We rent handling robots to car-body plants, foundries and warehouses. Units change site several times a year and get hard use, so we need a floor-mounted six-axis industrial robot arm built for that life.

1. We take 1,500 a year.
2. Payload is 210 kg, with its centre 240 mm ahead of the tool face and 270 mm aside. Reach is 2,700 mm to the wrist centre. Repeatability is ±0.1 mm.
3. At full load the three main axes reach at least 100°/s and the three wrist axes 150°/s.
4. The arm works all round its base with no dead angle. The wrist bends ±110°; forearm roll and tool turn each cover ±300°.
5. The tool face follows ISO 9409-1-125-6-M10.
6. It fits our floor plates: eight M24 at (±249, ±307) and (±307, ±249) mm from the turning axis, and 20 mm pins at (280, 280) and (−280, −280). The base, with plugs in, stands within 1,200 × 1,000 mm.
7. It weighs no more than 1,200 kg and can be carried by a fork-lift with tines of 140 × 50 mm.
8. It runs from our 400 V six-drive cabinets through one size 16 B power plug and one 12-pole M23 data plug (RS-422). Any arm must work with any cabinet without being calibrated again.
9. Motors, gears, electronics and connectors are sealed to IP65.
10. If a main axis or the wrist bend runs away at full speed with full load, the structure must survive. Parts spent in the stop may be renewed.
11. On site, the cable set can be changed with its plugs on, and every joint's zero found again without a measuring machine.

The maker should be a machine builder with its own machining, sheet-metal, welding, painting and assembly shops, and suppliers of castings, forgings, mouldings, gears, drives, hydraulics and electronics.

**Design reasoning**

**What the load asks**

1. *Load cases.* The load's centre lies 240 + 240 mm ahead of the wrist centre and 270 aside, so √(480² + 270²) = 551 mm away. The wrist can point that distance anywhere.
   - A4 and A5 hold 210 × 9.81 × 0.551 = 1,135 N m, about 1,180 with the hand's own weight.
   - A6 holds 210 × 9.81 × 0.27 = 556 N m.
   - A3 holds 210 × 9.81 × (1.206 + 0.551) = 3,620 N m, plus an estimated 1,270 for the forearm and wrist.
   - A2, stretched out, bears an estimated 10,700 N m.

**Arm and balance**

2. *Lengths.* The shoulder stands 350 mm ahead of A1, the link is 1,150 long, and the wrist centre lies 1,200 ahead of the elbow and 115 above it. The link stops 5° short of level, so reach is 350 + 1,150 × cos 5° + √(1,200² + 115²) = 2,701 mm.

3. *One-sided link.* A forked link would need a second bearing and aligned bores at each joint. Instead each reducer's main bearings carry the joint alone. The link stands on the right and the A2 motor on the left. At its waist, about 248 × 202 with 14 mm walls, even the full 10,700 N m gives only some 15 MPa. A runaway's 70,000 N m (144 MPa on the buffer's 44 × 46 mm, 0.24 m out) would give under 100, and ductile iron yields at some 250, so stiffness matters more than strength.

4. *Gas counterbalance on A2.* Without help, A2 would need a motor of 10,700 / (267 × 0.79) = 51 N m. A pulling cylinder on a 200 mm crank halves that.
   - Bore 63 less rod 35 leaves 2,155 mm². At 159 bar it pulls 34 kN; on a 194 mm lever that is 6,600 N m.
   - A coil spring giving the same 24 to 34 kN over 222 mm would store 12.8 kJ. At 145 J/kg that is 88 kg of wire. Two 0.95 l accumulators do it for much less.

**Six drives**

5. *Three motor sizes and cycloidal reducers.* These reducers combine high ratio, low backlash and main bearings in one unit. Continuous torques allow for losses.

| Axis | Motor, ratio | Gives, N m | Must hold, N m |
|---|---|---|---|
| A1 | 27 N m, 257 | 4,900 | no weight |
| A2 | 27 N m, 267 | 5,700 | about 5,500 at worst |
| A3 | 27 N m, 252 | 5,200 | about 4,890 |
| A4 | 11 N m, 159 | 1,300 | about 1,180 |
| A5 | 11 N m, 159.5 | 1,300 | about 1,180 |
| A6 | 6 N m, 154 | 600 | 556 |

   A2's worst case is the link leaned about 35° forward with the forearm pointing backward. The weights then pull back with about 1,500 N m, and the cylinder adds 4,000 the same way. Its twelve M16 carrier screws hold 12 × 110 kN × 0.116 m × 0.15 = 23,000 N m by friction, against a peak of 15,000.

6. *Wrist motors behind the elbow.* At the front of the forearm, the A4 and A5 motors would add 21 kg × 9.81 × 0.93 m = 190 N m to A3, over half its margin. They sit at the rear and drive through 30 × 2.5 mm tubes, which whirl at about 6,100 rpm; the motors reach 4,750. The A6 motor sits inside the forearm on the wrist's drive plate, which saves a third long shaft. The price is that the wrist must come off to change it.

7. *Wrist joint.* Twelve M8 screws run through gear housing and drive plate into the forearm. Their heads bear on the steel reducer case, so the aluminium isn't dented. Friction holds 12 × 26 kN × 0.104 m × 0.15 = 4,870 N m; A4 peaks at 3,000.

**Turning past a full circle, and stopping**

8. *A1 stop.* A fixed stop has width and would leave a dead angle. A nose under the column throws a pivoted pawl from one buffer to the other, which allows ±185°.

9. *Buffers that are spent.* Polyamide blocks on cast seats take a runaway by crushing up to 45 %. Estimated capacity against need is 9.8 to 9.1 kJ on A1, 7.1 to 6.5 on A2, and 2.6 to 2.6 on A3, where the forearm's lug strikes only 19 of the block's 22 mm of height. At 70 and 56 mm long, the blocks of A2 and A3 would take only 6.6 and 2.2 kJ, so they are 75 and 66. More length, unlike more breadth, doesn't raise the force on the seats.
   - A5 has a round buffer above and below the wrist's neck, 26 mm thick. It takes some 480 J in 19.6 cm³. If polyamide stiffens evenly from 70 MPa to 144 at 45 %, that crushes it by about 27 %, at 114 MPa; on 754 mm² this is 86 kN.
   - A buffer of 14 mm would let A5 bend ±125° instead of ±120°, but press with about 105 kN, nearly all the swing frame bears.

**Cables and zeros**

10. *Cables through A1.* The A1 motor stands beside the axis and drives by spur gears, which leaves a hollow reducer for the cables. They twist over 520 mm: 185° / 0.52 m = 356° a metre. At A2 and A3 they hang in free loops on the right. At the column's tail, the link's underside and the forearm's walls, two half plates close round a split gland, so the set passes with its plugs on. Both its sockets have their flanges behind the connector panel, which is pushed over them and screwed on; a data socket screwed into the panel would need its insert fitted on site.

11. *Zero and calibration.* At each zero a sprung pin drops into a notch in the neighbouring part. A board on the column reads the six resolvers and keeps the calibration, so it travels with the arm.

**Making it**

- *Sand castings*: at 1,500 a year, patterns pay and give curved hollow bodies. Base, column, link, wrist body and swing frame are ductile iron for stiffness. Forearm, drive plate, gear housing and oval cover are aluminium A356, as A3 has little torque to spare. They need draft, cored openings and raised pads, so that only seats are milled. Thick lugs and bosses need chills or feeders.
- *Turned parts*: shafts and pins, mostly 42CrMo4. Pinion shafts are case-hardened 16MnCr5 because their splines rub.
- *Laser-cut sheet*: panel, cable plates, gauge holders and fork frames; the frames are folded from 10 mm S355.
- *Bought*: motors, reducers, bearings, seals, accumulators and connectors. Gears too: the fast ones need ground flanks, which our shop can't make.

**Putting it together**

1. Screw column, A1 reducer and base together upside down, then stand them up. Add cable tube, mast and A1 motor.
2. Hang the link with its A2 reducer; bolt it from the motor side, then fit the A2 motor.
3. Pin in the counterbalance uncharged.
4. Bolt on the forearm with its A3 drive.
5. Build and close the wrist on the bench, so no gear has to be meshed blind on the arm. Bolt it on, then insert the long shafts and motors from behind.
6. Fit gauges and fork frames, lay the cables, close the openings. Fill with oil, charge the cylinder, set the zeros.

**Check against the brief**

1. *1,500 a year*: the processes suit it; capacity isn't worked out. *Hard use*: the life of reducers, bearings and cables is still to be worked out.
2. *Payload*: by estimate the motors hold it in every pose above, but with only about 4 % spare on A2 and 6 % on A3 this isn't shown until the parts are weighed. If A3 falls short, the forearm must be lightened. Gas 15 °C warmer than at filling adds 5 % to the cylinder's pull, which uses up A2's spare, so the filling pressure must come down. The wires of A1 to A3 carry a mean of only 18 A of the motors' 22.5, so A2 and A3 can hold their worst poses for part of a work cycle, but not without end. The buyer must still say how long a cycle holds them; a mean above 18 A needs thicker wires. The tilting moment on the reducers' bearings must be confirmed by their maker. *Reach*: met, 2,701 mm. *Repeatability*: to be tested.
3. *Speed*: the drives reach 123, 115 and 112°/s, and 179, 172 and 219°/s. Full-load acceleration is to be tested.
4. *Travel*: met; A1 ±185°, A5 ±120°, A4 and A6 ±350°.
5. *Tool face*: met; six M10 on a 125 mm circle, an 80 mm centring bore and a 10 mm pin hole.
6. *Floor plate*: met; all ten holes lie where the brief puts them. With plugs the base is 1,005 × 856 mm, of 1,200 × 1,000.
7. *Mass*: estimated 1,070 kg, to be weighed. *Fork-lift*: the windows are 184 × 94 mm. The arm must be folded so that the four frames share the weight. A quarter of it, 2.6 kN on a 37 mm lever, then gives 89 MPa at the frame's screw line. Balance on the truck is to be tested.
8. *Cabinet*: plug sizes met, one 16 B with 30 poles and earth and one 12-pole M23. The buyer has yet to confirm the pin layout, a separate earth lead for the panel's stud, and drives that give peaks of 59, 18 and 11 A. Exchange between cabinets to be tested.
9. *IP65*: each unit is sealed, to be tested. The castings' hollows are open and drain.
10. *Runaway*: to be tested before release, with warm and cold blocks, seats included, because an arm that breaks in a runaway can throw its load. By estimate the buffers have 8 % in reserve on A1 and 9 % on A2, but hardly any on A3. A3's blocks must become 76 mm long before release, with their seats moved back to suit: the 63.4 cm³ that is then struck takes 3.0 kJ. The model still has them at 66 mm. A2 must keep its full forward lean, as one degree less brings reach down to 2,699 mm. A5's buffer presses with about 86 kN, some four fifths of what the swing frame bears, so the wrist must be inspected afterwards.
11. *Cable set and zeros*: each joint has its gauge; accuracy of the zeros is to be tested. Changing the cable set with its plugs on: met, as both sockets stay on it while the panel is pushed over them. The loop over A2 clears the connector box by only about 12 mm, so its length must be kept: the set comes with a yellow band where the clamp grips it and another, 415 mm further on, at the link's gland.

design.py (build123d, millimetres) builds the pieces and their assembly, and ends with product, the parts list, where each made piece names the folder of its shop programs. Its other words: bodies: what moves as one, the first standing still; joins: how the copies of a body hold; joints: a tree, each at 0 in the pose drawn; holds_by: the pair that keeps a setting, or hand, or load; stops: copies that meet at the end of a range; loops: pins that close a linkage; couples: gears, screws, belts and cables; followers: pushed along until they touch; springs: their two ends; order: each copy with the way it comes from, and how far; show: about six seconds of the product at work; stands: false if it is held, hung or bolted down; mounted: what a wall, door or bench holds; pushed: stays until it is moved on; yearly: how many are made in a year; spec: the ratings, loads, sizes and flows of such a product; drives: what moves each axis; tools: tool points with their payload; harnesses: wires and cables with their ends, holds and runs, cut to length. Part 1 of 6:

FILE: design.py
"""Six-axis industrial robot, 210 kg payload, 2700 mm reach, in its home pose: link upright, forearm level."""
import functools
import math
from bisect import bisect
from collections import namedtuple
from itertools import accumulate

from build123d import *


UP, DOWN, AHEAD, BACK, LEFT, RIGHT = (0, 0, 1), (0, 0, -1), (1, 0, 0), (-1, 0, 0), (0, 1, 0), (0, -1, 0)

# ---------------------------------------------------------------- axes
A2_X, A2_Z = 350, 645  # shoulder, from A1 and the floor
LINK = 1150  # shoulder to elbow
RISE = 115  # A4 line above the elbow
FOREARM = 1200  # elbow to wrist centre
HAND = 240  # wrist centre to flange
A3_Z = A2_Z + LINK
A4_Z = A3_Z + RISE
A1_RANGE, A2_RANGE, A3_RANGE, A5_RANGE, OVERRUN = (-185, 185), (-50, 85), (-210, 65), (-120, 120), 1  # the hard stops lie OVERRUN beyond each end
LOAD_CENTRE = 240, 270  # of the rated load: ahead of the flange and aside

# ---------------------------------------------------------------- fits and standards
PRESS, LIGHT, SEAT, SLIP, EASY = 0.03, 0.02, 0.01, 0.04, 0.13  # on a shaft's diameter: over in a hub, in a thin hub and in a bearing (k5); under in a pilot, and in a pilot from 180
LEAD_IN, SHIM, CARRIER_DOWEL = 0.8, 0.5, (8, 16)
DIAMOND_LAND, DIAMOND_FLANK, DIAMOND_UNDER = 1.6, 30, 0.01  # the carrier dowel's free half: width of its two lands, angle of its flats, and g6
PITCH = {3: 0.5, 4: 0.7, 5: 0.8, 6: 1, 8: 1.25, 10: 1.5, 12: 1.75, 16: 2, 20: 2.5}  # ISO 261
CLEARANCE = {3: 3.4, 4: 4.5, 5: 5.5, 6: 6.6, 8: 9, 10: 11, 12: 13.5, 16: 17.5, 20: 21, 24: 25}  # ISO 273
HEADS = {3: (5.5, 2.5), 4: (7, 3), 5: (8.5, 4), 6: (10, 5), 8: (13, 6), 10: (16, 8), 12: (18, 10), 16: (24, 14), 20: (30, 17)}  # ISO 4762: head, key
KEYS = {4: (4, 2.5, 1.8), 5: (5, 3, 2.3), 6: (6, 3.5, 2.8), 8: (7, 4, 3.3), 10: (8, 5, 3.3), 16: (10, 6, 4.3)}  # DIN 6885 by width: height, depth in shaft, in hub
BEARINGS = {"6001": (12, 28, 8), "3001": (12, 28, 12), "6004": (20, 42, 12), "6902": (15, 28, 7), "6906": (30, 47, 9), "6908": (40, 62, 12), "6301": (12, 37, 12), "6306": (30, 72, 19), "NNF5009": (45, 75, 40)}

# ---------------------------------------------------------------- cycloidal reducers; z runs from the housing's face to the output
Bolts = namedtuple("Bolts", "circle angles size length")
Sun = namedtuple("Sun", "d bore seat start shoulder key")
# through: the output's screws come through the carrier; tapped: the housing's screws go into the case
Reducer = namedtuple("Reducer", "d pilot back flange front out carrier hollow case_bolts out_bolts sun ratio newton_metres kg through tapped", defaults=[False, False])


def evenly(count, first=0.5):
    return tuple(360 * (k + first) / count for k in range(count))


def pillars():
    return tuple(60 + 120 * k + 13 * (i - 1.5) for k in range(3) for i in range(4))


PAST_PINIONS = tuple(a for a in evenly(16, 0) if a not in (45, 315))
R1 = Reducer(446, 380, 8, 80, 100, 110, 330, 94, Bolts(416, evenly(24), 12, 100), Bolts(250, evenly(12), 16, 60), Sun(116, 94, 110, -35, -13, 16), 55, 4900, 98)
R2 = Reducer(396, 330, 70, 28, 41, 50, 290, 0, Bolts(366, evenly(24), 12, 60), Bolts(232, pillars(), 16, 130), Sun(56, 28, 0, -95, 0, 8), 267, 7000, 69, True, True)
R3 = Reducer(300, 250, 65, 40, 56, 65, 216, 0, Bolts(276, evenly(20), 12, 60), Bolts(164, evenly(12), 16, 70), Sun(56, 28, 0, -90, 0, 8), 252, 5200, 50)
R4 = Reducer(226, 180, 14, 27, 80, 87, 156, 60, Bolts(208, PAST_PINIONS, 8, 160), Bolts(136, evenly(12), 10, 40), Sun(56, 42, 50, -35, -17, 10), 48, 1300, 18)
R5 = Reducer(206, 170, 10, 26, 55, 61, 148, 16, Bolts(189, evenly(16), 8, 40), Bolts(120, evenly(12), 10, 30), Sun(34, 16, 28, -26.5, SHIM - 10, 6), 66, 1300, 13.5)
R6 = Reducer(183, 150, 7, 22, 44, 50, 130, 0, Bolts(167, evenly(12), 8, 35), Bolts(104, evenly(12), 8, 25), Sun(18, 0, 14, -20, SHIM - 8, 5), 154, 600, 8.5)
RING_PINS, THROW, PILOT_LENGTH = 40, 1, 14
OIL_WAY, A1_DRAIN = 12, (59, 0)  # the drain passes through the carrier of A1
CORD, CORD_GROOVE, CORD_AT = 2.5, (3.4, 2), -3.7  # O-ring on each pilot: groove width and depth
FACE_RINGS = {"Main motor": 149, "A6 motor": 74, "A1": 149, "A2": 274, "A4": 114, "A5": 142, "box": 22, "piston": 30, "port": 22}  # O-rings in joint faces

# ---------------------------------------------------------------- servo motors; z runs from the flange along the shaft; a socket is root, mouth, diameter
# rotor, stator: their outside diameters as shares of the side; holes: diameter and circle of the eight that are punched in the rotor's laminations, to keep its inertia low
Motor = namedtuple("Motor", "side length cap flange pilot bolts shaft reach key newton_metres amps rpm kg power signal rotor holes stator", defaults=[0.86])
MAIN_MOTOR = Motor(180, 280, 56, 16, 130, Bolts(200, evenly(4), 12, 35), 28, 60, 8, 27, 22.5, 5300, 27, ((70, 18, -254), (88, 18, -254), 40), ((70, -28, -254), (88, -28, -254), 20), rotor=0.53, holes=(19, 59))
WRIST_MOTOR = Motor(116, 240, 22, 12, 80, Bolts(130, evenly(4), 8, 30), 20, 40, 0, 11, 8.5, 4800, 10.5, ((76, 16, -226), (76, 16, -186), 26), ((76, -16, -226), (76, -16, -186), 20), rotor=0.52, holes=(11, 40))
HAND_MOTOR = Motor(96, 190, 22, 10, 60, Bolts(104, evenly(4), 6, 25), 14, 30, 5, 6, 5.5, 5700, 5.5, ((-14, 16, -192), (-14, 16, -208), 26), ((-14, -16, -192), (-14, -16, -208), 20), rotor=0.54, holes=(10, 33))

# ---------------------------------------------------------------- base
FOOT_CORNER = [(350, 90), (385, 140), (385, 225), (225, 385), (140, 385), (90, 350)]
FOOT_PAD = [(362, 162, 18), (362, 218, 18), (218, 362, 18), (162, 362, 18)]
FOOT_RELIEF, FOOT_TOP = 4, 28
ANCHORS = [(sx * x, sy * y) for x, y in ((249, 307), (307, 249)) for sx in (1, -1) for sy in (1, -1)]  # eight M24
FLOOR_PINS = [(280, 280), (-280, -280)]
FIXTURE_HOLES = [(x, s * 328) for x in (-80, 0, 80) for s in (1, -1)] + [(328, 80), (328, -80)]  # hold the casting on the machine
RING_Z = 350  # the column's underside
DECK_UNDER, DECK_TOP = 203, RING_Z - R1.out + 5
CONE = [(306, FOOT_TOP - 2), (262, 60, 90), (226, 114, 200), (202, 176, 200), (196, DECK_TOP)]
CONE_INSIDE = [(284, -10), (282, 20, 20), (249, 50, 70), (211, 108, 200), (186, 172, 100), (183, DECK_UNDER, 12)]
BOX_BACK, BOX_FRONT, BOX_HALF, BOX_TOP, BRIDGE_TOP, BASE_WALL = -476, -278, 154, 310, 232, 16
PANEL = (296, 296, 4)
PANEL_Z = 158
TUNNEL_FLOOR = 22  # the cable tunnel is no higher than the deck's underside, so that each carrier screw has a whole seat
PANEL_SCREWS = [(u, v) for u in (-136, 0, 136) for v in (-136, 0, 136) if u or v]
MOTOR_SOCKET, DATA_SOCKET, EARTH_STUD, AIR_PORTS = (-26, 84), (58, 106), (-112, 104), [(108, 104), (108, 66)]  # on the panel: up, left
SOCKET_BODY, SOCKET_FLANGE = (93, 43, 5), (124, 56, 10)  # size 16 B, mounted from behind: it stays on the cable set, and the panel is pushed over it
SOCKET_HOLES = [(u, v) for u in (-55, 55) for v in (-16, 16)]
SOCKET_SCREWS = [(MOTOR_SOCKET[0] + u, MOTOR_SOCKET[1] + v) for u, v in SOCKET_HOLES]
DATA_FLANGE, DATA_THREAD, DATA_CAP = (31, 4), (23, 20), (28, 12, 15)  # M23, mounted in the same way: flange's side and thickness; thread and its end; cap's diameter, depth and height
DATA_HOLES = [(u, v) for u in (-12.5, 12.5) for v in (-12.5, 12.5)]
DATA_SCREWS = [(DATA_SOCKET[0] + u, DATA_SOCKET[1] + v) for u, v in DATA_HOLES]
EARTH_BAR, EARTH_PITCH, EARTH_WAYS, SERRATED = (16, 12), 10, 9, 0.8  # section, terminals; washers that bite through the coat
EARTH_Z, EARTH_BOSS, EARTH_FEET = 205, 10, [(0, -56), (0, 56)]  # the bar stands on the bulkhead, its screws facing the opening
FORK_X, FORK_Y, FORK_Z, FORK, FORK_RIM, FORK_SHEET = 215, 315, 143, (226, 136), 21, 10
FORK_FOOT, FORK_BEND, FORK_SCREWS = (92, 62), 20, [(-42, -24), (-42, 24)]
TUBE_TOP = 426

# ---------------------------------------------------------------- column; rows are x, bottom, top, -left, -right, fullness, parting
HULL_ROWS = [(-476, 532, 626, -126, 130, 5, 0), (-420, 484, 634, -130, 133, 5.5, 0), (-350, 432, 636, -140, 135, 6, 0), (-280, 392, 638, -154, 135, 6, 0), (-200, 368, 642, -166, 135, 6, 0), (-100, 362, 650, -172, 135, 6, 0),
             (20, 362, 660, -172, 135, 6, 0), (140, 366, 664, -156, 126, 5, 0), (250, 398, 664, -122, 84, 4, 0), (380, 452, 664, -58, 30, 3, 0)]
CHEEK_ROWS = [(-110, 590, 634, -154, -128, 3), (-40, 580, 668, -162, -124, 3.5), (50, 570, 716, -158, -112, 4), (150, 570, 786, -132, -80, 4), (240, 570, 830, -100, -48, 4), (340, 570, 846, -62, -14, 4)]
COLUMN_WALL, RING_TOP, FLOOR_Z, MOTOR1_Z = 16, 388, 420, 424
SHOULDER = [(208, 0), (207, 52, 60), (194, 86, 40), (148, 103, 40), (122, 103), (120, 106)]  # radius, y
SHOULDER_SCREWS_Y, MOTOR2_Y = 40, 106
SWEEP = [(227, 0, 16), (229, -66), (286, -112), (291, -320)]  # room for the link's hub and ears
SWEEP_INSIDE = [(204, 200), (204, 80), (248, 30, 30), (248, -52), (302, -96), (307, -304)]  # the wall round it thickens into the shoulder
BOWL = [(-221, -66, 44), (20, -66, 44), (70, 0, 44), (68, 66, 44), (-221, 90, 44)]
PIVOT_X, PIVOT_Z, TAIL_D, TAIL_Y = -460, 580, 120, (-177.5, 134)
PIVOT_LOCK_Y = -120
RDC_X, RDC_Z, RDC, RDC_WALL, RDC_FEET = -362, 642, (176, 140, 78), 5, (-36, 36)
RDC_SCREWS = [(x, y) for x in (-77, 77) for y in (-59, 59)]
BOARD, BOARD_Z, BOARD_HOLES = (132, 120, 1.6), 18, [(x, y) for x in (-61, 61) for y in (-30, 54)]
RDC_GLAND_Z = 53
TAIL_GLAND = (-312, -140, 500)
# Two clamps on the right: x, z and rise. The rear one stands ahead of the lower manifold's swing; the front one keeps the loop over A2 short, so that it passes above the connector box
SIDE_CLAMPS, SIDE_CLAMP_Y = [(40, 391, 0), (160, 396, 15)], -229
MAST_X, MAST_SHEET, MAST_CLAMP_Z, MAST_SCREW_YS = 92, 8, 718, (-9, 11)  # the mast holds the cable set on the axis of A1, with the screws of its clamp above the bowl's rim

# ---------------------------------------------------------------- link, from A2; rows are height, outer y, inner y, half width
LINK_HEAD = 160
LINK_SIDE = [(-82, -292, -60, 136), (-20, -320, -58, 162), (60, -348, -60, 178), (130, -366, -76, 176), (210, -380, -108, 162), (300, -386, -154, 147), (420, -386, -163, 136), (620, -378, -165, 127), (830, -367, -165, 124),
             (940, -352, -158, 130), (1040, -321, -143, 146), (1110, -293, -140, 158)]
HEAD_SLOPE, HEAD_Y = 0.42, (-277, -140)
LINK_WALL = 14
HUB = [(212, 45), (212, 92, 30), (170, 142, 80), (60, 176, 100), (0, 182)]  # radius, distance to the right
HUB_INSIDE = [(192, 94, 4), (160, 131, 70), (57, 162, 90), (0, 168)]
HEAD_FACE, HEAD_FLOOR, HEAD_POCKET = -135, -182, 200
CRANK, BALANCER_Y, EAR_R, EAR_GAP, EAR_WIDTH = 200, -205, 64, 59, 148
LINK_PAD, LINK_BOSSES = 862, [(x, z) for x in (-76, 76) for z in (438, 600)]
LINK_PAD_Y, LINK_BOSS_Y = -376, -388
LINK_RIB = [(310, -383, 14), (360, -390, 19), (420, -390.5, 20), (620, -382.5, 20), (LINK_PAD, -368.5, 20)]  # down the middle of the outer face: height, crest y, half width
MOUTH_Y, LINK_EARTH = -226, (44, 10)

# ---------------------------------------------------------------- forearm, from A3; rows as for the column
ARM_BACK, ARM_FRONT, ARM_D, ARM_WALL, ARM_PILOT = -180, 750, 236, 13, 226
ARM_ROWS = [(ARM_BACK, 98, 237, -129, 129, 6, 0), (-100, 58, 231, -127, 127, 5, 0), (0, 20, 223, -125, 125, 4.4, 0), (150, -4, 221, -123, 123, 3.4, 0), (350, -8, 226, -120, 120, 2.5, 0), (550, -4, 232, -118, 118, 2.1, 0), (ARM_FRONT, -3, 233, -118, 118, 2, 0)]
BELLY_ROWS = [(-20, -142, 120, -30, 70, 4, 0), (70, -128, 120, -33, 70, 4, 0), (180, -82, 120, -46, 68, 3, 0), (300, -34, 120, -52, 60, 2.4, 0), (470, 10, 120, -44, 44, 2, 0)]
ELBOW_R, ELBOW_FACE, ELBOW_LEFT, MOTOR3_Y, MOTOR3_POCKET = 152, -75, 40, 26, 246
ELBOW_RELIEF = [(ELBOW_R + 8, 0, 8), (ELBOW_R + 14, 80)]  # room for the reducer's case: radius, distance from its seat
ELBOW_BLEND = [(20, 8), (70, -30)]  # fills the crease between belly and tube where it runs into that seat
ARM_PADS, ARM_PAD_TOP, ARM_PAD_HOLES = (-140, 246), 258, (-28, 28)
WINDOW_X, WINDOW_Y, WINDOW = 420, 128, (50, 44)  # service window on the left: half the straight length, radius
ARM_GLAND, ARM_CLAMP = (410, -126, RISE), (-70, 130, 160)

# ---------------------------------------------------------------- wrist, from its centre
Gear = namedtuple("Gear", "module teeth width")
CENTRE_GEAR, A1_PINION = Gear(3, 84, 22), Gear(3, 18, 24)
A4_WHEEL, A4_PINION = Gear(2, 63, 18), Gear(2, 19, 20)
A5_WHEEL, A5_PINION = Gear(2, 58, 18), Gear(2, 24, 20)  # on the same centres; this wheel passes the A4 pinion with 1 to spare
HAND_GEAR, IDLER = Gear(1.5, 22, 13), Gear(1.5, 68, 12)  # 9.7 m/s at the top speed of A6
SPLINE, SPLINE_PILOT = Gear(1, 18, 16), (15, 6)  # greased, and so short that a drive shaft may lie 2 mrad out of line
BIG_MITRE, SMALL_MITRE = Gear(2, 36, 10), Gear(1.5, 26, 6)
MITRE_SEATS = {BIG_MITRE: (27.5, 44), SMALL_MITRE: (14, 26)}  # front and back, from the apex
BACKLASH = 0.04  # of the module; the spur gears run at 10 to 15 m/s, and are bought hardened, with ground flanks
MOTOR1_X = -CENTRE_GEAR.module * (CENTRE_GEAR.teeth + A1_PINION.teeth) / 2
SHAFT_R, SHAFT_ANGLE, SHAFT_D = A4_WHEEL.module * (A4_WHEEL.teeth + A4_PINION.teeth) / 2, 47, 20
PLATE_X, HOUSING_X, A4_X, SPIGOT = ARM_FRONT - FOREARM, -410, -345, 4
RIM_RELIEF = 0.3  # the drive plate seats only on the two faces that its screws pass through; its rim stands back so far on each side
# Twelve screws, their heads on the steel case of the A4 reducer, clamp gear housing and drive plate to the forearm: at 26 kN each, friction holds 4800 N m.
# Two short ones on the sides keep the wrist together on the bench. Two dowels in the drive plate lead it onto the housing, and the wrist onto the forearm.
BENCH_BOLTS = R4.case_bolts._replace(angles=(90, 270), length=110)
WRIST_BOLTS = R4.case_bolts._replace(angles=tuple(a for a in PAST_PINIONS if a not in BENCH_BOLTS.angles))
GUIDE_PIN, GUIDE_REAR, GUIDE_PINS = (10, 90), 16, [polar(WRIST_BOLTS.circle / 2, a) for a in (evenly(16)[0], evenly(16)[7])]
A5_WHEEL_X, A4_WHEEL_X = -404, A4_X + R4.sun.start
SKIRT_X, NECK_X, NECK_FLANGE = -304, A4_X + R4.out, -234
NECK = [(97, SKIRT_X), (97, -256, 60), (86, NECK_FLANGE + 2, 6), (58, NECK_FLANGE + 3, 8), (50, -140, 200), (51, -60)]  # radius, x
A5_Y, BARREL_LEFT, NECK_BEARING_X = -54, 56, -53
BARREL = [(103, A5_Y), (103, 44, 22), (50, BARREL_LEFT - 3), (48, BARREL_LEFT)]
CAP_BOLTS = Bolts(77, evenly(6), 6, 16)
IDLER_X = HAND_GEAR.module * (HAND_GEAR.teeth + IDLER.teeth) / 2
CROSS_X = 2 * IDLER_X
SWING_IN, SWING_FLOOR, SWING_OUT, COVER = A5_Y - R5.out + SPIGOT, -143, -160, 9
OVAL = [(0, 0, 87), (CROSS_X, 0, 52)]
OVAL_RIM, OVAL_CORD, OVAL_SCREW_LINE = 16, 13, 6.5  # from the outline in
A6_X = 169
NOSE = [(34, 107, 6), (91.5, 143, 10), (91.5, A6_X)]
TOOL_D, TOOL_PILOT, TOOL_BOLTS = 160, 80, Bolts(125, evenly(6), 10, 16)  # ISO 9409-1-125-6-M10
COUPLING, COUPLING_COLLAR, PIN_AT, A5_KEY, HAND_KEY = 66, 40, 15, 6, 4
PINION_BORE, PINION_KEY, A5_WHEEL_BORE, A5_WHEEL_KEY = 17, 5, 45, 8
NEEDLE_BUSH, NEEDLE_SPAN, THRUST_BEARING = (16, 10), 35, (26, 2, 1)  # two HK1210 carry the A6 input mitre, and an AXK1226 between two washers its thrust
DRIVE_TUBE, COUPLING_D, COUPLING_BORE = (30, 2.5), 26, 36  # the tube whirls at 6100 rpm; the motors reach 4750
BEARING_SUNK, FLOAT = 3.5, 1  # under a DIN 472 circlip; room behind a floating bearing
PRESS_HOLE, AXIS_SEAL, A6_SHAFT_SEAL = (47, 7), (14, 24, 7), (12, 18, 3)  # sealing cap; shaft seals that part the three oil chambers

# ---------------------------------------------------------------- counterbalance; x runs from the rear pivot along the rod
EYE_SPAN = math.hypot(A2_X - CRANK - PIVOT_X, A2_Z - PIVOT_Z)
BALANCER_TILT = math.degrees(math.atan2(A2_Z - PIVOT_Z, A2_X - CRANK - PIVOT_X))
BORE, BARREL_D, ROD_D, PIVOT_D, PIVOT_SEAT = 63, 80, 35, 45, 40
# Filled with the link upright, when the accumulators hold 0.35 l of oil. The full stroke of 222 raises the pressure to 159 bar: the rod then pulls 34 kN, or 6600 N m about A2.
GAS_BAR, FILL_BAR, BURST_BAR = 90, 110, 250
BARREL_NOSE = 74, 9
Eye = namedtuple("Eye", "r thickness neck reach thread pitch")
REAR_EYE, ROD_EYE, EYE_BOSS = Eye(62, 48, 64, 86, 24, 2), Eye(50, 40, 50, 84, 20, PITCH[20]), 90
BARREL_X, BARREL_LENGTH, THREAD_LENGTH, HEAD_LENGTH, PISTON_X, PISTON_LENGTH = 102, 296, 26, 68, 105, 40  # the piston is still free when the forward buffer of A2 is crushed
PORT_X, PORT_FLAT, ACCUMULATOR_R, ACCUMULATOR_ANGLES = BARREL_X + BARREL_LENGTH + 24, 44, 108, (0, 155)
ACCUMULATOR, MANIFOLD_SIDE, MANIFOLD_SCREWS = (126, 164), 45, [(x, y) for x in (-16, 16) for y in (-16, 16)]
HEAD_NOSE, LOCK_NUT, ROD_BUSH, GUIDE_RING = 52, (105, 15), (39, 20), (58, 9.7)  # DIN 981 KM16; ISO 3547 bush and ISO 10766 groove
ROD_SUNK, ROD_CONE, ROD_STUD = 8, (2.5, 30), (25, 30)  # in the piston; length and angle of the lead-in for the seals; thread in rod and eye
ROD_FLATS = 30, 20, 12  # across, long, and clear of the eye; they never reach the wiper

# ---------------------------------------------------------------- cable fittings
Clamp = namedtuple("Clamp", "length width height screws")  # DIN 3015 blocks; length is along the cable
CLAMP, TRUNK_CLAMP = Clamp(30, 66, 44, [(0, -25), (0, 25)]), Clamp(30, 86, 66, [(0, -33), (0, 33)])
TRUNK_D, ARM_BUNDLE_D, WINDOW_BUNDLE_D, BOX_BUNDLE_D, WRIST_BUNDLE_D = 47.5, 24, 22, 18, 16  # bores of clamps and glands, just under their bundles
# The cable set goes through each wall with its plugs on; two half plates then close round a split gland. Sizes of one half, from the opening's middle
Half = namedtuple("Half", "reach width gland screws size")
GLAND_PLATE, CABLE_PLATE = Half(50, 50, 0, [(-30, 30), (30, 30)], 5), Half(98, 38, -40, [(-80, 14), (80, 14)], 6)  # the link's gland sits toward the back, which eases the loop's bend when the link leans back
WINDOW_COVER = Half(113, 63, -WINDOW[0], [(-100, 16), (-42, 53), (42, 53), (100, 16)], 6)
PLUG_WAY, GLAND_D, SEAM = 68, 36, 0.2

# ---------------------------------------------------------------- hard stops
# Each is a polyamide block between cast lugs. It bears the drive's peak torque; a runaway crushes it by up to 45 %, and it is then renewed.
# So crushed, it has taken 48 J a cm3 at up to 144 MPa: 9.8 kJ on A1, 7.1 on A2 and 2.6 on A3, whose lug strikes only 19 of the block's 22 mm of height.
# At full speed and reach with the rated load, rotors and weight counted, A1 brings 9.1 kJ, A2 6.5 and A3 2.6.
Buffer = namedtuple("Buffer", "length width height screw")
LARGE_BUFFER, SHOULDER_BUFFER, SMALL_BUFFER, BUFFER_SCREW, BUFFER_WELL = Buffer(60, 50, 72, 30), Buffer(75, 44, 46, 50), Buffer(66, 45, 22, 25), (10, 0), 7
BUFFER_SLEEVE = 6.4, 10  # of steel, through the buffers of A2 and A3: it takes the screw's preload off the polyamide
# A1 turns more than once round: a nose under the column throws a pawl over, from one buffer onto the other
PAWL_X, PAWL_Z, PAWL_LENGTH, PAWL_R, PAWL_THICK, PAWL_BUFFER, STOP_ROD = -203, 100, 180, 24, 68, 110, (25, 110)
PAWL_STEP = 146, 26  # from here on the pawl is so much thinner, to pass the reducer
PAWL_PLAY, PAWL_SIDE, SEAT_FOOT = 2, 4, 24  # room a side in the cored slot, at the buffers and at the pawl; the seats are solid down to this height over the pivot
PAWL_WASHER = 3.5  # one on each side of the pivot, chosen to suit the casting
NOSE_Z, NOSE_R, NOSE_SPAN = 254, 16, (227, 272)
NOSE_PAST = NOSE_SPAN[1] * math.sin(math.radians(A1_RANGE[1] + OVERRUN - 180))
PAWL_LEAN = math.degrees(math.atan2(NOSE_PAST, NOSE_Z - PAWL_Z) + math.asin((NOSE_R + PAWL_R) / math.hypot(NOSE_PAST, NOSE_Z - PAWL_Z)))
# A2 has its buffers on the link's hub; outlines are along the buffer from its seat, and out from the axis
SHOULDER_SEATS, SHOULDER_BED, SHOULDER_STOP_Y = (105, -1), 218, -68  # angles from ahead toward up
HUB_LUG = [(26, 200), (26, SHOULDER_BED), (0, SHOULDER_BED), (0, 265, 3), (-40, 265, 30), (-125, 165)]
ANVIL = [(SHOULDER_BUFFER.length, 214), (SHOULDER_BUFFER.length, 267, 3), (123, 267, 20), (171, 200), (150, 165), (105, 196)]
# A3 has its buffers on the link's inner side, and a lug on the forearm
ELBOW_STOP_R, ELBOW_LUG, ELBOW_LUG_Y = 225, (10, 36), -154
# A5 has a round buffer on each side of the wrist's neck, square to the cone of the swing frame's nose; its screw's head lies below the crushed height
WRIST_BUFFER_D, WRIST_BUFFER_HEIGHT, WRIST_BUFFER_FLOOR, WRIST_STRIKE = 32, 26, 3.5, 22  # the last: from the cone's rim to the buffer's middle

# ---------------------------------------------------------------- mastering: at each axis's zero the sprung pin of a cartridge drops into a notch in the next link
GAUGE_REACH, GAUGE_GAP = 24, 2  # from the cartridge's seat to the tip of its pin at rest, and on to the notch's face
HOLDER_REACH, HOLDER_SHEET, HOLDER_SCREWS = 65, 8, [(0, -6), (0, 6)]
HOLDER_PINS, HOLDER_DOWEL, HOLDER_PAD = [(0, -14), (0, 14)], (4, 16), (18, 42)  # two dowels, tight in the pad, keep the zero through a knock or a refit
HOLDER_FLOAT = 0.5  # the first dowel locates the holder; the second clocks it in a slot as wide as itself, with this room at each end
HOLDER_LIFT, GAUGE_LUG = GAUGE_REACH + GAUGE_GAP - HOLDER_SHEET, 21

# ---------------------------------------------------------------- sculpted bodies
def cross_section(x, y0, y1, z0, z1, n, mid, slope, side):
    """The outline across X at x: y0 to y1 wide at height mid, z0 to z1 high. n: 2 an ellipse, 3 full, 6 nearly square; (above, below) if they differ. Both halves lean in from mid by slope, the draft."""
    y, half, edges = (y0 + y1) / 2, (y1 - y0) / 2, []
    for high, power in zip((z1 - mid, z0 - mid), n if isinstance(n, tuple) else (n, n)):
        if abs(high) < 1e-6:
            edges.append(Edge.make_line((x, y1, mid), (x, y0, mid)))
            continue
        lean = min(slope * abs(high), 0.6 * half)
        turns = [k * math.pi / 400 for k in range(401)]
        rise = [abs(math.sin(t)) ** (2 / power) if 0 < k < 400 else 0 for k, t in enumerate(turns)]
        fine = [Vector(x, y + (half - lean * r) * math.copysign(abs(math.cos(t)) ** (2 / power), math.cos(t)), mid + high * r) for t, r in zip(turns, rise)]
        run = [0, *accumulate((b - a).length for a, b in zip(fine, fine[1:]))]
        spots = [(bisect(run, s := run[-1] * k / 12) - 1, s) for k in range(1, 12)]
        points = [fine[0], *(fine[i] + (fine[i + 1] - fine[i]) * ((s - run[i]) / (run[i + 1] - run[i])) for i, s in spots), fine[-1]]
        ways = [Vector(0, -lean, way * high).normalized() * (run[-1] / 12) for way in (1, -1)]
        edges.append(Edge.make_spline(points, ways, parameters=list(range(13)), scale=False))
    return Wire([edges[side < 0], Edge.make_line((x, y0, mid), (x, y1, mid))] if side else edges)


def rounded(s, depth, how):
    """Rows that close the end s over depth: a "dome", a barrel about "y" or "z" (which narrows at its tip, for draft), or "flat" with an edge of that radius."""
    x, y0, y1, z0, z1, n, mid = s
    y, out = (y0 + y1) / 2, []
    for f in (0.12, 0.2, 0.3, 0.4, 0.5, 0.6, 0.7, 0.8, 0.87, 0.93, 0.97, 0.99, 1):
        fy, fz = {"dome": (f, f), "y": (1, f), "z": (f, 1 - (1 - f) ** 4 * 1.3), "flat": (1, 1)}[how]
        edge = abs(depth) * (1 - f) * (how == "flat")
        out.append((x + depth * (1 - math.sqrt(1 - f * f)), y + (y0 - y) * fy + edge, y + (y1 - y) * fy - edge, mid + (z0 - mid) * fz + edge, mid + (z1 - mid) * fz - edge, n, mid))
    return out


def even(rows):
    """Rows at even steps, on curves that pass through the given ones and never overshoot them: a loft through uneven sections bulges."""
    flat = [(*r[:5], *(r[5] if isinstance(r[5], tuple) else (r[5], r[5])), r[6]) for r in rows]
    steps = [math.hypot(b[0] - a[0], max(abs(v - u) for u, v in zip(a[1:5], b[1:5]))) for a, b in zip(flat, flat[1:])]
    rates = [[(v - u) / h for u, v in zip(a, b)] for a, b, h in zip(flat, flat[1:], steps)]
    slopes = [rates[0], *([2 * p * q / (p + q) if p * q > 0 else 0 for p, q in zip(a, b)] for a, b in zip(rates, rates[1:])), rates[-1]]
    out, count = [], min(max(round(sum(steps) / 15), 20), 40)
    for i in range(count):
        s, k = i * sum(steps) / (count - 1), 0
        while k < len(steps) - 1 and s > steps[k]:
            s, k = s - steps[k], k + 1
        t, h = s / steps[k], steps[k]
        r = [(1 + 2 * t) * (1 - t) ** 2 * a + t * (1 - t) ** 2 * h * p + t * t * (3 - 2 * t) * b + t * t * (t - 1) * h * q for a, b, p, q in zip(flat[k], flat[k + 1], slopes[k], slopes[k + 1])]
        out.append((*r[:5], (r[5], r[6]), r[7]))
    return out


def laid(rows, wall, start, end, past):
    rows = [(*r[:5], r[5] if len(r) > 5 else 2.5, r[6] if len(r) > 6 else (r[3] + r[4]) / 2) for r in rows]
    if wall:
        slope = lambda k, i: (rows[min(k + 1, len(rows) - 1)][i] - rows[max(k - 1, 0)][i]) / (rows[min(k + 1, len(rows) - 1)][0] - rows[max(k - 1, 0)][0])
        rows = [(r[0], *(r[i] + wall * math.hypot(1, slope(k, i)) * (1 if i % 2 else -1) for i in range(1, 5)), *r[5:]) for k, r in enumerate(rows)]
    for way, how in ((1, start), (-1, end)):
        first, rest = (rows[0], rows[1:]) if way > 0 else (rows[-1], rows[-2::-1])
        first = (first[0] + way * (wall if how else -past * bool(wall)), *first[1:])
        rows = ((rounded(first, way * max(how[0] - wall, 1), how[1]) if how else [first]) + rest)[::way]
    return even(rows)


def body(rows, wall=0.0, start=None, end=None, side=0, past=1.0, draft=1.5, at=Plane.XY):
    """A smooth solid along X through rows (x, y0, y1, z0, z1, n, mid); n and mid may be left off; mid = z0 (a flat bottom) is for solid bodies with square or dome ends only.
    start, end: (depth, "dome", "y", "z" or "flat") closes that end inside the first or last x, round or with an edge radius, and the next row lies further in than depth; None cuts it square and leaves it open.
    With wall: the room inside, which runs past an open end. side: 1 or -1 gives only what lies above or below mid; a room then reaches 1 past it, so that a half shell is the one less the other. at: where X, Y and Z lie."""
    rows = [(*r[:6], r[6] - side * bool(wall)) for r in laid(rows, wall, start, end, past)]
    near = [(rows[max(k - 1, 0)], rows[min(k + 1, len(rows) - 1)]) for k in range(len(rows))]
    steep = [min(math.hypot(1, max(abs(b[1] - a[1]), abs(b[2] - a[2])) / (b[0] - a[0])), 4) for a, b in near]
    return Solid.make_loft([at * cross_section(*r, math.tan(math.radians(draft)) * s, side) for r, s in zip(rows, steep)])


# ---------------------------------------------------------------- features
# A milled face, pocket or bore: outlines drawn round circles (x, y, r), cut from clear above the plane to depth below it. band: how far in from the outline there is metal.
Cut = namedtuple("Cut", "name at outlines depth clear band fit", defaults=[0, 3, None, False])
# Drilled holes; with a pitch they are tapped to that depth.
Holes = namedtuple("Holes", "name at points d depth pitch reamed", defaults=[0, False])
# A milled ring groove about each point, between two diameters and two depths; one that starts below the face is an undercut in a bore.
Groove = namedtuple("Groove", "name at points bore d start end")
# A ring-shaped face that looks away from the tool, cut from outside down to the diameter d, between two depths.
Ledge = namedtuple("Ledge", "name at d start end")
# A milled O-ring groove whose middle follows the band round circles.
Track = namedtuple("Track", "name at circles")
# A turned body along z: outside and inside are a first z and steps (diameter, up to z); grooves are (diameter, from, to), threads (diameter, pitch, from, to).
Turned = namedtuple("Turned", "outside inside grooves inner_grooves threads inner_threads edge", defaults=[(), (), (), (), (), 0.5])


def facing(origin, way):
    """The plane at origin that looks along way."""
    way = Vector(way).normalized()
    across = Vector(UP if abs(way.X) > 0.5 else AHEAD)
    return Plane(origin=origin, z_dir=way, x_dir=across - way * across.dot(way))


def polar(r, angle):
    return r * math.cos(math.radians(angle)), r * math.sin(math.radians(angle))


def ring(bolts, centre=(0, 0)):
    return [(centre[0] + x, centre[1] + y) for x, y in (polar(bolts.circle / 2, a) for a in bolts.angles)]


def discs(d, points=((0, 0),)):
    return [[(x, y, d / 2)] for x, y in points]


def grown(circles, by):
    return [(x, y, r + by) for x, y, r in circles]


def oblong(width, height, r, x=0, y=0):
    return [(x + sx * (width / 2 - r), y + sy * (height / 2 - r), r) for sx, sy in ((1, 1), (-1, 1), (-1, -1), (1, -1))]


def quartered(points):
    """The points, turned into each of the four quadrants."""
    return [[(c * p[0] - s * p[1], s * p[0] + c * p[1], *p[2:]) for p in points] for c, s in ((1, 0), (0, 1), (-1, 0), (0, -1))]


def wraps(circles):
    """For a band drawn anticlockwise round the circles: each circle with the angles at which the band meets and leaves it."""
    leave = [math.degrees(math.atan2(v - y, u - x) - math.acos((r - s) / math.hypot(u - x, v - y))) for (x, y, r), (u, v, s) in zip(circles, [*circles[1:], circles[0]])]
    return [(*c, leave[k - 1], leave[k - 1] + (leave[k] - leave[k - 1]) % 360) for k, c in enumerate(circles)]


def spaced(circles, count):
    """Points at even steps along the band round two circles on the x axis, half of them on each side."""
    (x0, _, r0, meet, _), (x1, _, r1, _, _) = wraps(circles)
    start, end = Vector(x0, 0) + Vector(polar(r0, meet)), Vector(x1, 0) + Vector(polar(r1, meet))
    side = Wire([Edge.make_tangent_arc((x0 - r0, 0), LEFT, start), Edge.make_line(start, end), Edge.make_tangent_arc(end, end - start, (x1 + r1, 0))])
    return [(round(p.X, 1), s * round(p.Y, 1)) for p in (side @ (k / count) for k in range(1, count, 2)) for s in (1, -1)]


def banded(circles):
    """The sketch inside a band round the circles."""
    with BuildSketch() as sketch:
        if len(circles) == 1:
            with Locations(circles[0][:2]):
                Circle(circles[0][2])
        else:
            arcs = [[Vector(x, y) + Vector(polar(r, a)) for a in (meet, (meet + leave) / 2, leave)] for x, y, r, meet, leave in wraps(circles)]
            with BuildLine():
                for k, arc in enumerate(arcs):
                    Line(arcs[k - 1][2], arc[0])
                    ThreePointArc(*arc)
            make_face()
    return sketch.sketch


def cornered(points):
    """The sketch inside the points; a third number rounds that corner."""
    if sum(p[0] * q[1] - q[0] * p[1] for p, q in zip(points, [*points[1:], points[0]])) < 0:
        points = points[::-1]
    with BuildSketch() as sketch:
        Polygon(*[p[:2] for p in points], align=None)
        for x, y, r in (p for p in points if len(p) > 2):
            fillet(sketch.vertices().sort_by_distance((x, y, 0))[0], r)
    return sketch.sketch


def prism(sketch, start, end, at=Plane.XY, mode=Mode.ADD, taper=0):
    """Extrudes the sketch along the plane's normal."""
    return extrude(sketch.moved(at.offset(start).location), end - start, dir=at.z_dir, taper=taper, mode=mode)


def spin(points, at=Plane.XY, mode=Mode.ADD):
    """Revolves a section of (radius, height) about the plane's normal."""
    return revolve(cornered(points).moved(at.location * Plane.XZ.location), Axis(at.origin, at.z_dir), mode=mode)


def to_axis(points):
    """A profile closed along the axis."""
    return [(0, points[0][1])] * bool(points[0][0]) + list(points) + [(0, points[-1][1])] * bool(points[-1][0])


def rod(d, start, end, at=Plane.XY, mode=Mode.ADD, points=((0, 0),)):
    with Locations(*[at.location * Pos(x, y, (start + end) / 2) for x, y in points]):
        Cylinder(d / 2, abs(end - start), mode=mode)


def sleeve(bore, d, start, end):
    spin([(bore / 2, start), (d / 2, start), (d / 2, end), (bore / 2, end)])


def steps(profile):
    """(diameter, from, to) for each step of a turned profile."""
    ends = [profile[0], *(z for _, z in profile[1:])]
    return [(d, a, b) for (d, _), a, b in zip(profile[1:], ends, ends[1:])]


def chamfered(profile, edge, side):
    """The (radius, z) corners of a turned outside (side 1) or inside (-1), with a lead-in on each edge that stands out."""
    rows, points = steps(profile), []
    for k, (d, a, b) in enumerate(rows):
        for z, other, way in ((a, k - 1, 1), (b, k + 1, -1)):
            drop = side * (d - rows[other][0]) / 2 if 0 <= other < len(rows) else edge + 1
            lead = min(edge, drop - 0.5)
            if d and 0 < drop < 0.45:
                points += [(d / 2, z + way)]
            else:
                points += [(d / 2 - side * lead, z), (d / 2, z + way * lead)][::way] if d and lead > 0.2 else [(d / 2, z)]
    return points


def turn(shape):
    spin(to_axis(chamfered(shape.outside, shape.edge, 1)))
    hollow = []
    for point in [*chamfered(shape.inside, shape.edge, -1), (0, 0)] if shape.inside else []:
        if point[0]:
            hollow.append(point)
        elif hollow:
            spin(to_axis(hollow), mode=Mode.SUBTRACT)
            hollow = []
    for d, a, b in shape.grooves:
        spin([(d / 2, a), (d / 2 + 8, a), (d / 2 + 8, b), (d / 2, b)], mode=Mode.SUBTRACT)
    for d, a, b in shape.inner_grooves:
        rod(d, a, b, mode=Mode.SUBTRACT)


def tapped(name, at, points, size, depth, pitch=0):
    return Holes(name, at, points, size, depth, pitch or PITCH[size])


def drilled_depth(holes):
    return holes.depth + (2 * holes.pitch if holes.pitch else 0.5 * holes.reamed)


def drill_size(holes):
    return round((holes.d - (0.25 if holes.reamed else holes.pitch)) * 20) / 20


@functools.cache
def hole_form(d, depth, drill, drilled):
    """What drill and tap or reamer take out, down to the drill's 118 degree point."""
    with BuildPart() as form:
        spin(to_axis([(d / 2, 1), (d / 2, -depth), *([(drill / 2, -depth), (drill / 2, -drilled)] if drilled > depth else []), (0, -drilled - 0.3 * drill)]))
    return form.part


def cut_form(cut, circles):
    with BuildPart() as form:
        if cut.fit:
            x, y, r = circles[0]
            spin(to_axis([(r + LEAD_IN, cut.clear), (r + LEAD_IN, 0), (r, -LEAD_IN), (r, -cut.depth)]), Plane((x, y, 0)))
        else:
            prism(banded(circles), -cut.depth, cut.clear)
    return form.part.moved(cut.at.location)


def groove_form(groove):
    with BuildPart() as form:
        sleeve(groove.bore, groove.d, -groove.end, -groove.start or 0.5)
    return form.part


def track_form(track):
    wide, deep = CORD_GROOVE
    with BuildPart() as form:
        prism(banded(grown(track.circles, wide / 2)), -deep, 0.5)
        prism(banded(grown(track.circles, -wide / 2)), -deep, 0.5, mode=Mode.SUBTRACT)
    return form.part.moved(track.at.location)


def cord_groove(at, size, points=((0, 0),)):
    """The face groove for the O-ring of this size: 20 % squeeze, 72 % full."""
    mean = size - 2 * CORD_GROOVE[1] + CORD
    return Groove("O-ring groove", at, points, mean - CORD_GROOVE[0], mean + CORD_GROOVE[0], 0, CORD_GROOVE[1])


def machine(*features):
    """Takes the milled and drilled features out of the part being built."""
    forms = [cut_form(f, circles) for f in features if isinstance(f, Cut) for circles in f.outlines]
    forms += [hole_form(f.d, f.depth, drill_size(f), drilled_depth(f)).moved(f.at.location * Pos(*p)) for f in features if isinstance(f, Holes) for p in f.points]
    forms += [groove_form(f).moved(f.at.location * Pos(*p)) for f in features if isinstance(f, Groove) for p in f.points]
    forms += [make_ring(f.d, 2 * f.d, f.end - f.start).moved(f.at.offset(-f.end).location) for f in features if isinstance(f, Ledge)]
    forms += [track_form(f) for f in features if isinstance(f, Track)]
    add(forms, mode=Mode.SUBTRACT)


def key_seat(d, width, middle, length, side=1):
    """A DIN 6885 A keyway on the +x or -x side of a shaft along z."""
    ends = (length - width) / 2
    return Cut("keyway", facing((side * d / 2, 0, middle), (side, 0, 0)), [[(-ends, 0, width / 2), (ends, 0, width / 2)]], KEYS[width][1], 0.5)


def hub_keyway(d, width, start, end):
    with Locations((0, 0, start)):
        Box(d / 2 + KEYS[width][2], width, end - start, align=(Align.MIN, Align.CENTER, Align.MIN), mode=Mode.SUBTRACT)


def fitted_key(d, width, start, end):
    """The key that a bought shaft comes with."""
    height, sunk, _ = KEYS[width]
    r = width / 2 - 0.01
    prism(banded([(start + r, 0, r), (end - r, 0, r)]), -2.5, height - sunk, facing((d / 2, 0, 0), AHEAD))


def flank(module, teeth, play):
    """(radius, half the tooth's angle) up a 20 degree involute flank, from root to tip."""
    pitch_r, pressure = module * teeth / 2, math.radians(20)
    base, root, tip = pitch_r * math.cos(pressure), pitch_r - 1.25 * module, pitch_r + module
    involute = lambda a: math.tan(a) - a
    half = lambda r: math.degrees((math.pi * module / 2 - play) / (2 * pitch_r) + involute(pressure) - involute(math.acos(min(base / r, 1))))
    return [(r, half(r)) for r in (root + (tip + 0.1 * module - root) * k / 6 for k in range(7))]


def cut_teeth(gear, start):
    """Cuts the tooth gaps of a spur gear; a tooth stands on +x."""
    side = [polar(r, 180 / gear.teeth - a) for r, a in flank(gear.module, gear.teeth, BACKLASH * gear.module)]
    other = [(x, -y) for x, y in side]
    with BuildSketch() as gap:
        with BuildLine():
            Spline(*side)
            Polyline(side[-1], (tip_d(gear) / 2 + 1, 0), other[-1])
            Spline(*other)
            Line(other[0], side[0])
        make_face()
    with BuildSketch() as gaps:
        with PolarLocations(0, gear.teeth, 180 / gear.teeth):
            add(gap.sketch)
    prism(gaps.sketch, start - 0.01, start + gear.width + 0.01, mode=Mode.SUBTRACT)


def tip_d(gear):
    return gear.module * (gear.teeth + 2)


def spigot(bore):
    return bore - (EASY if bore >= 180 else SLIP)


def tap_lead(bolts):
    return math.ceil(1.5 * PITCH[bolts.size])


def motor_seat(motor, at, centres=((0, 0),), depth=8, band=4):
    """Pilot bore and tapped holes for a motor's flange."""
    return [Cut("motor pilot", at, discs(motor.pilot, centres), depth, 1, band, True),
            tapped("motor screws", at, [p for c in centres for p in ring(motor.bolts, c)], motor.bolts.size, motor.bolts.length - motor.flange + tap_lead(motor.bolts))]


def oil_port(at, depth, size=16, pitch=1.5):
    return [Holes("oil way", at, [(0, 0)], min(OIL_WAY, size - 3), depth), tapped("oil plug", at, [(0, 0)], size, 12, pitch)]


def oil_pockets(unit, at, angles):
    """Cored channels from the oil ports, along the reducer's case and round its inner end."""
    rod(24, -unit.back - 13, -PILOT_LENGTH - 5, at, points=[polar(unit.pilot / 2 - 7, a) for a in angles])


def notch(at):
    return Holes("mastering notch", at, [(0, 0)], 6, 0.5)


def holder_over(at):
    """The seat of the holder whose cartridge stands over the notch at at; x points from its screws to the cartridge."""
    return Plane(at.location * Pos(-HOLDER_REACH, 0, HOLDER_LIFT))


def cartridge_over(at):
    return at.offset(GAUGE_REACH + GAUGE_GAP)


def holder_pad(at, height):
    prism(banded(oblong(*HOLDER_PAD, 6)), -height, 0, holder_over(at))


def holder_holes(at):
    return [tapped("gauge holder screws", holder_over(at), HOLDER_SCREWS, 5, 14), Holes("gauge holder dowels", holder_over(at), HOLDER_PINS, HOLDER_DOWEL[0], HOLDER_DOWEL[1] - HOLDER_SHEET, reamed=True)]


def cartridge_thread(at, depth=GAUGE_LUG):
    return tapped("mastering cartridge", at, [(0, 0)], 8, depth + 3)


def carrier_dowel(unit, at):
    return Holes("carrier dowel", at, [polar(unit.out_bolts.circle / 2, 0 if unit.through else 180)], CARRIER_DOWEL[0], CARRIER_DOWEL[1] / 2, reamed=True)


def both_halves(half):
    return [(x, s * y) for x, y in half.screws for s in (1, -1)]


def plate_screws(half, at):
    return tapped("half plate screws", at, both_halves(half), half.size, 13)


def tangent(angle, turning, y, centre=(0, 0)):
    """A frame on an axis along Y: z points out at angle, from ahead toward up, and x the way of turning, 1 for a growing angle."""
    c, s = polar(1, angle)
    return Plane(origin=(centre[0], y, centre[1]), x_dir=(-turning * s, 0, turning * c), z_dir=(c, 0, s))


def stop_lug(outline, at, width, mode=Mode.ADD):
    prism(cornered(outline), -width / 2, width / 2, Plane(at.location * Plane.XZ.location), mode)

def case_seat(unit, at, band=4):
    """Pilot bore and screw holes for a reducer's case."""
    bolts = unit.case_bolts
    holes = Holes("case screws", at, ring(bolts), CLEARANCE[bolts.size], SHOULDER_SCREWS_Y + 1) if unit.tapped else tapped("case screws", at, ring(bolts), bolts.size, bolts.length - unit.flange + tap_lead(bolts))
    return [Cut("reducer pilot", at, discs(unit.pilot), min(unit.back, PILOT_LENGTH) + 1, 1, band, True), holes]


# ---------------------------------------------------------------- mastering notches, each about its own axis
A1_NOTCH = facing((-272, 0, 324), BACK)
A2_NOTCH = Plane(tangent(40, 1, 8).location * Pos(0, 0, SHOULDER[0][0]) * Rot(0, 0, -90))
A3_NOTCH = facing((161, -130, 75), RIGHT)
A4_NOTCH_ANGLE = -11.25  # from the left toward up, between two screws
A4_NOTCH = Plane(origin=(SKIRT_X + 11, 0, 0), x_dir=AHEAD, z_dir=(0, *polar(1, A4_NOTCH_ANGLE))).offset(NECK[0][0])
A5_NOTCH = Plane(origin=(57, BARREL_LEFT - 3, 0), x_dir=BACK, z_dir=LEFT)
A6_NOTCH = facing((HAND - 18, TOOL_D / 2, 0), LEFT)


def shifted(at, x, z):
    return Plane(Pos(x, 0, z) * at.location)


# ---------------------------------------------------------------- base
UNDERSIDE, DECK = facing((0, 0, 0), DOWN), facing((0, 0, DECK_TOP), UP)
PANEL_AT = facing((BOX_BACK, 0, PANEL_Z), BACK)
BASE_CLAMP = facing((-312, BOX_HALF - 22, 80), RIGHT)
PAWL_AT = facing((PAWL_X, 0, PAWL_Z), BACK)
BULKHEAD = PAWL_AT.offset(STOP_ROD[1] - BASE_WALL - PAWL_SIDE)
A1_BUFFERS = [Rot(0, 0, s * PAWL_LEAN) * Pos(PAWL_BUFFER, s * (PAWL_R + LARGE_BUFFER.length), -PAWL_SIDE) * Rot(0, 0, -90 * s) for s in (1, -1)]
A1_BUFFER_SCREWS = [tuple((at * Pos(*BUFFER_SCREW)).position)[:2] for at in A1_BUFFERS]
EARTH_SEAT = facing((BULKHEAD.origin.X - EARTH_BOSS, 0, EARTH_Z), BACK)
FORK_PLACES = [Location((sx * FORK_X, sy * FORK_Y, FOOT_TOP), (0, 0, 90 - 90 * sx)) for sy in (-1, 1) for sx in (-1, 1)]
TUBE = Turned((DECK_UNDER + 2, (86 + 2 * PRESS, DECK_TOP - 5), (90, TUBE_TOP)), (DECK_UNDER + 2, (78, TUBE_TOP)), edge=1)
BASE_PLUG = facing((198, 0, 221), AHEAD)
BASE_WORK = [
    Cut("foot pads", UNDERSIDE, quartered(grown(FOOT_PAD, 8))),
    Cut("carrier screw seats", facing((0, 0, DECK_UNDER), DOWN), discs(26, ring(R1.out_bolts)), 2, 1),
    Cut("deck", DECK, discs(2 * CONE[-1][0] + 4), band=160),
    Cut("carrier pilot", DECK, discs(R1.carrier), 5, 1, 128, True),
    cord_groove(DECK.offset(-5), FACE_RINGS["A1"]),
    Cut("cable tube seat", DECK.offset(-5), discs(86), DECK_TOP - DECK_UNDER - 4, 1, 4, True),
    Cut("anchor seats", facing((0, 0, FOOT_TOP), UP), discs(48, ANCHORS), 1.5, 1),
    Holes("fixture holes", facing((0, 0, FOOT_TOP), UP), FIXTURE_HOLES, 8.5, FOOT_TOP),
    Holes("anchor holes", UNDERSIDE, ANCHORS, CLEARANCE[24], FOOT_TOP),
    Holes("floor pins", UNDERSIDE, FLOOR_PINS, 20, FOOT_TOP + 1, reamed=True),
    Holes("carrier screws", DECK.offset(-5), ring(R1.out_bolts), CLEARANCE[16], DECK_TOP - DECK_UNDER),
    tapped("fork frame screws", facing((0, 0, FOOT_TOP), UP), [tuple((at * Pos(*p)).position)[:2] for at in FORK_PLACES for p in FORK_SCREWS], 12, FOOT_TOP + 4),
    tapped("panel screws", PANEL_AT, PANEL_SCREWS, 6, 11),
    Holes("stop rod", BULKHEAD, [(0, 0)], STOP_ROD[0], STOP_ROD[1] + 1, reamed=True),
    tapped("buffer screws", BULKHEAD, A1_BUFFER_SCREWS, 10, 25),  # each reaches into its buffer's well and clamps it to the far wall
    tapped("earth bar screws", EARTH_SEAT, EARTH_FEET, 8, 15),
    Holes("pawl slot drain", facing((PAWL_X - 20, 0, PAWL_Z - PAWL_R - BASE_WALL - 3), DOWN), [(0, 0)], 10, BASE_WALL + 1),
    cartridge_thread(cartridge_over(A1_NOTCH)),
    Holes("oil drain", DECK.offset(-5), [A1_DRAIN], OIL_WAY, 22),
    *oil_port(BASE_PLUG, BASE_PLUG.origin.X - A1_DRAIN[0]),
    tapped("cable clamp screws", facing(BASE_CLAMP.origin + Vector(0, 21, 0), LEFT), TRUNK_CLAMP.screws, 6, 24),
]


@functools.cache
def base_skin():
    with BuildPart() as box:
        prism(banded(oblong(BOX_FRONT - BOX_BACK + 40, 2 * BOX_HALF, 14, (BOX_FRONT + BOX_BACK) / 2 - 15)), FOOT_RELIEF, BOX_TOP, taper=1)
        fillet(box.edges().group_by(Axis.Z)[-1], 6)
    with BuildPart() as bridge:
        prism(banded(oblong(300, 2 * BOX_HALF, 20, -220)), FOOT_RELIEF, BRIDGE_TOP, taper=1)
        fillet(bridge.edges().group_by(Axis.Z)[-1], 10)
    with BuildPart() as skin:
        prism(cornered([(*p, 40) for corner in quartered(FOOT_CORNER) for p in corner]), FOOT_RELIEF, FOOT_TOP, taper=3)
        fillet(skin.edges().group_by(Axis.Z)[-1], 4)
        for pad in quartered(FOOT_PAD):
            prism(banded(pad), 0, FOOT_RELIEF)
        spin(to_axis(CONE))
        add([box.part, bridge.part])
        prism(banded([(0, 0, 13), (-22, 18, 4), (-22, -18, 4)]), -GAUGE_LUG, 0, cartridge_over(A1_NOTCH))
        split(bisect_by=Plane.YZ.offset(BOX_BACK))
    return skin.part


def pawl_slot_outline():
    """Up from the pawl's pivot and across; the slanted ends are the buffers' seats."""
    low, high = sorted(tuple((A1_BUFFERS[0] * Pos(0, s * (LARGE_BUFFER.width / 2 + PAWL_PLAY))).position)[:2] for s in (1, -1))
    side = [(-PAWL_R - 3, 12), low, high, (BRIDGE_TOP - PAWL_Z + 1, high[1])]
    return cornered([*side, *[(x, -y) for x, y in side[::-1]]])


@functools.cache
def base_room():
    with BuildSketch() as wall:
        add(pawl_slot_outline())
        offset(amount=BASE_WALL)
    with BuildPart() as room:
        spin(to_axis([*CONE_INSIDE, (40, DECK_UNDER), (40, DECK_TOP + 10)]))
        inner = 2 * BASE_CLAMP.origin.Y
        prism(banded(oblong(248, 248, 20)), -BASE_WALL, 10, PANEL_AT)
        prism(banded(oblong(272, inner, 14)), BOX_BACK - BULKHEAD.origin.X, -BASE_WALL, PANEL_AT)
        prism(banded(oblong(DECK_UNDER - TUNNEL_FLOOR, inner, 14, (DECK_UNDER + TUNNEL_FLOOR) / 2 - PANEL_Z)), BOX_BACK + 120, -BASE_WALL, PANEL_AT)
        prism(wall.sketch, -STOP_ROD[1], 0, BULKHEAD, Mode.SUBTRACT)
        prism(cornered([(x, s * BOX_HALF) for s in (-1, 1) for x in (SEAT_FOOT, BRIDGE_TOP - PAWL_Z)[::s]]), -STOP_ROD[1], 0, BULKHEAD, Mode.SUBTRACT)
        rod(24, -EARTH_BOSS, 0, EARTH_SEAT, Mode.SUBTRACT, EARTH_FEET)
    return room.part


@functools.cache
def pawl_slot():
    with BuildPart() as slot:
        prism(pawl_slot_outline(), -PAWL_SIDE, PAWL_THICK + PAWL_SIDE, PAWL_AT)
    return slot.part


def make_base():
    with BuildPart() as base:
        add(base_skin())
        add([base_room(), pawl_slot()], mode=Mode.SUBTRACT)
        machine(*BASE_WORK)
    return base.part


# ---------------------------------------------------------------- rotating column
A1_AT, A2_AT = facing((0, 0, RING_Z), DOWN), facing((A2_X, 0, A2_Z), RIGHT)
SHOULDER_AT, TAIL_AT = facing((A2_X, 0, A2_Z), LEFT), facing((PIVOT_X, TAIL_Y[0], PIVOT_Z), RIGHT)
BOWL_FLOOR, RDC_AT = facing((0, 0, MOTOR1_Z), UP), facing((RDC_X, 0, RDC_Z), UP)
MOTOR2_AT = SHOULDER_AT.offset(MOTOR2_Y)
ANVILS = [tangent(seat - end + s * OVERRUN, s, SHOULDER_STOP_Y, (A2_X, A2_Z)) for seat, end, s in zip(SHOULDER_SEATS, A2_RANGE, (1, -1))]
TAIL_GLAND_AT = facing(TAIL_GLAND, RIGHT)
FLOOR_PADS = [oblong(176, 176, 22, MOTOR1_X), [(0, 0, 62)], oblong(56, 72, 8, MAST_X + 1, -7)]
MAST_SCREWS = [(MAST_X, y) for y in MAST_SCREW_YS]
SIDE_PAD = [(0, -22, 17), (0, 22, 17)]
SIDE_SEATS = [Plane(facing((x, SIDE_CLAMP_Y, z), RIGHT).location * Rot(0, 0, rise)) for x, z, rise in SIDE_CLAMPS]
A1_FILLER = facing((10, 86, FLOOR_Z), UP)
COLUMN_PLUGS = [facing((0, R1.d / 2, 371), LEFT), A1_FILLER, *[facing((A2_X, 32, A2_Z), (1, 0, s)).offset(SHOULDER[0][0]) for s in (1, -1)]]  # level and filler of A1, filler and drain of A2
PIVOT_LOCK = facing((PIVOT_X, PIVOT_LOCK_Y, PIVOT_Z), BACK)
COLUMN_WORK = [
    Cut("A1 face", A1_AT, discs(R1.d + 4), band=42),
    *case_seat(R1, A1_AT),
    Cut("floor pads", BOWL_FLOOR, [grown(pad, 2) for pad in FLOOR_PADS[:2]]),
    *motor_seat(MAIN_MOTOR, BOWL_FLOOR, [(MOTOR1_X, 0)], band=33),
    cord_groove(BOWL_FLOOR, FACE_RINGS["Main motor"], [(MOTOR1_X, 0)]),
    Cut("tube seal seat", BOWL_FLOOR, discs(110), 12, 1, 8, True),
    Cut("resolver box feet", RDC_AT, discs(48, [(x, 0) for x in RDC_FEET])),
    cord_groove(RDC_AT, FACE_RINGS["box"], [(x, 0) for x in RDC_FEET]),
    Cut("A2 face", A2_AT, discs(2 * SHOULDER[0][0] + 4), band=50),
    *case_seat(R2, A2_AT),
    Cut("pivot face", TAIL_AT, discs(TAIL_D - 8), band=40),
    Cut("pivot bore", TAIL_AT, discs(PIVOT_SEAT), 76, 1, 4, True),
    Cut("gland face", TAIL_GLAND_AT, discs(2 * GLAND_PLATE.reach + 6), band=24),
    *[Cut("clamp pad", at, [grown(SIDE_PAD, 2)]) for at in SIDE_SEATS],
    Cut("A2 motor face", MOTOR2_AT, discs(244), band=62),
    *motor_seat(MAIN_MOTOR, MOTOR2_AT),
    cord_groove(MOTOR2_AT, FACE_RINGS["Main motor"]),
    Cut("case screw wells", SHOULDER_AT.offset(SHOULDER_SCREWS_Y + 1), discs(20, ring(R2.case_bolts)), 1, 116),
    plate_screws(GLAND_PLATE, TAIL_GLAND_AT),
    tapped("resolver box screws", RDC_AT, [(x, 0) for x in RDC_FEET], 8, 13),
    tapped("mast screws", BOWL_FLOOR, MAST_SCREWS, 8, 14),
    *[tapped("clamp screws", at, CLAMP.screws, 6, 13) for at in SIDE_SEATS],
    tapped("pivot set screw", PIVOT_LOCK.offset(TAIL_D / 2), [(0, 0)], 12, 45),
    Holes("drain", facing((-268, 34, FLOOR_Z - 34), DOWN), [(0, 0)], 10, 38),
    notch(A1_NOTCH),
    notch(shifted(A2_NOTCH, A2_X, A2_Z)),
    *[hole for at in COLUMN_PLUGS for hole in oil_port(at, 50)],
]
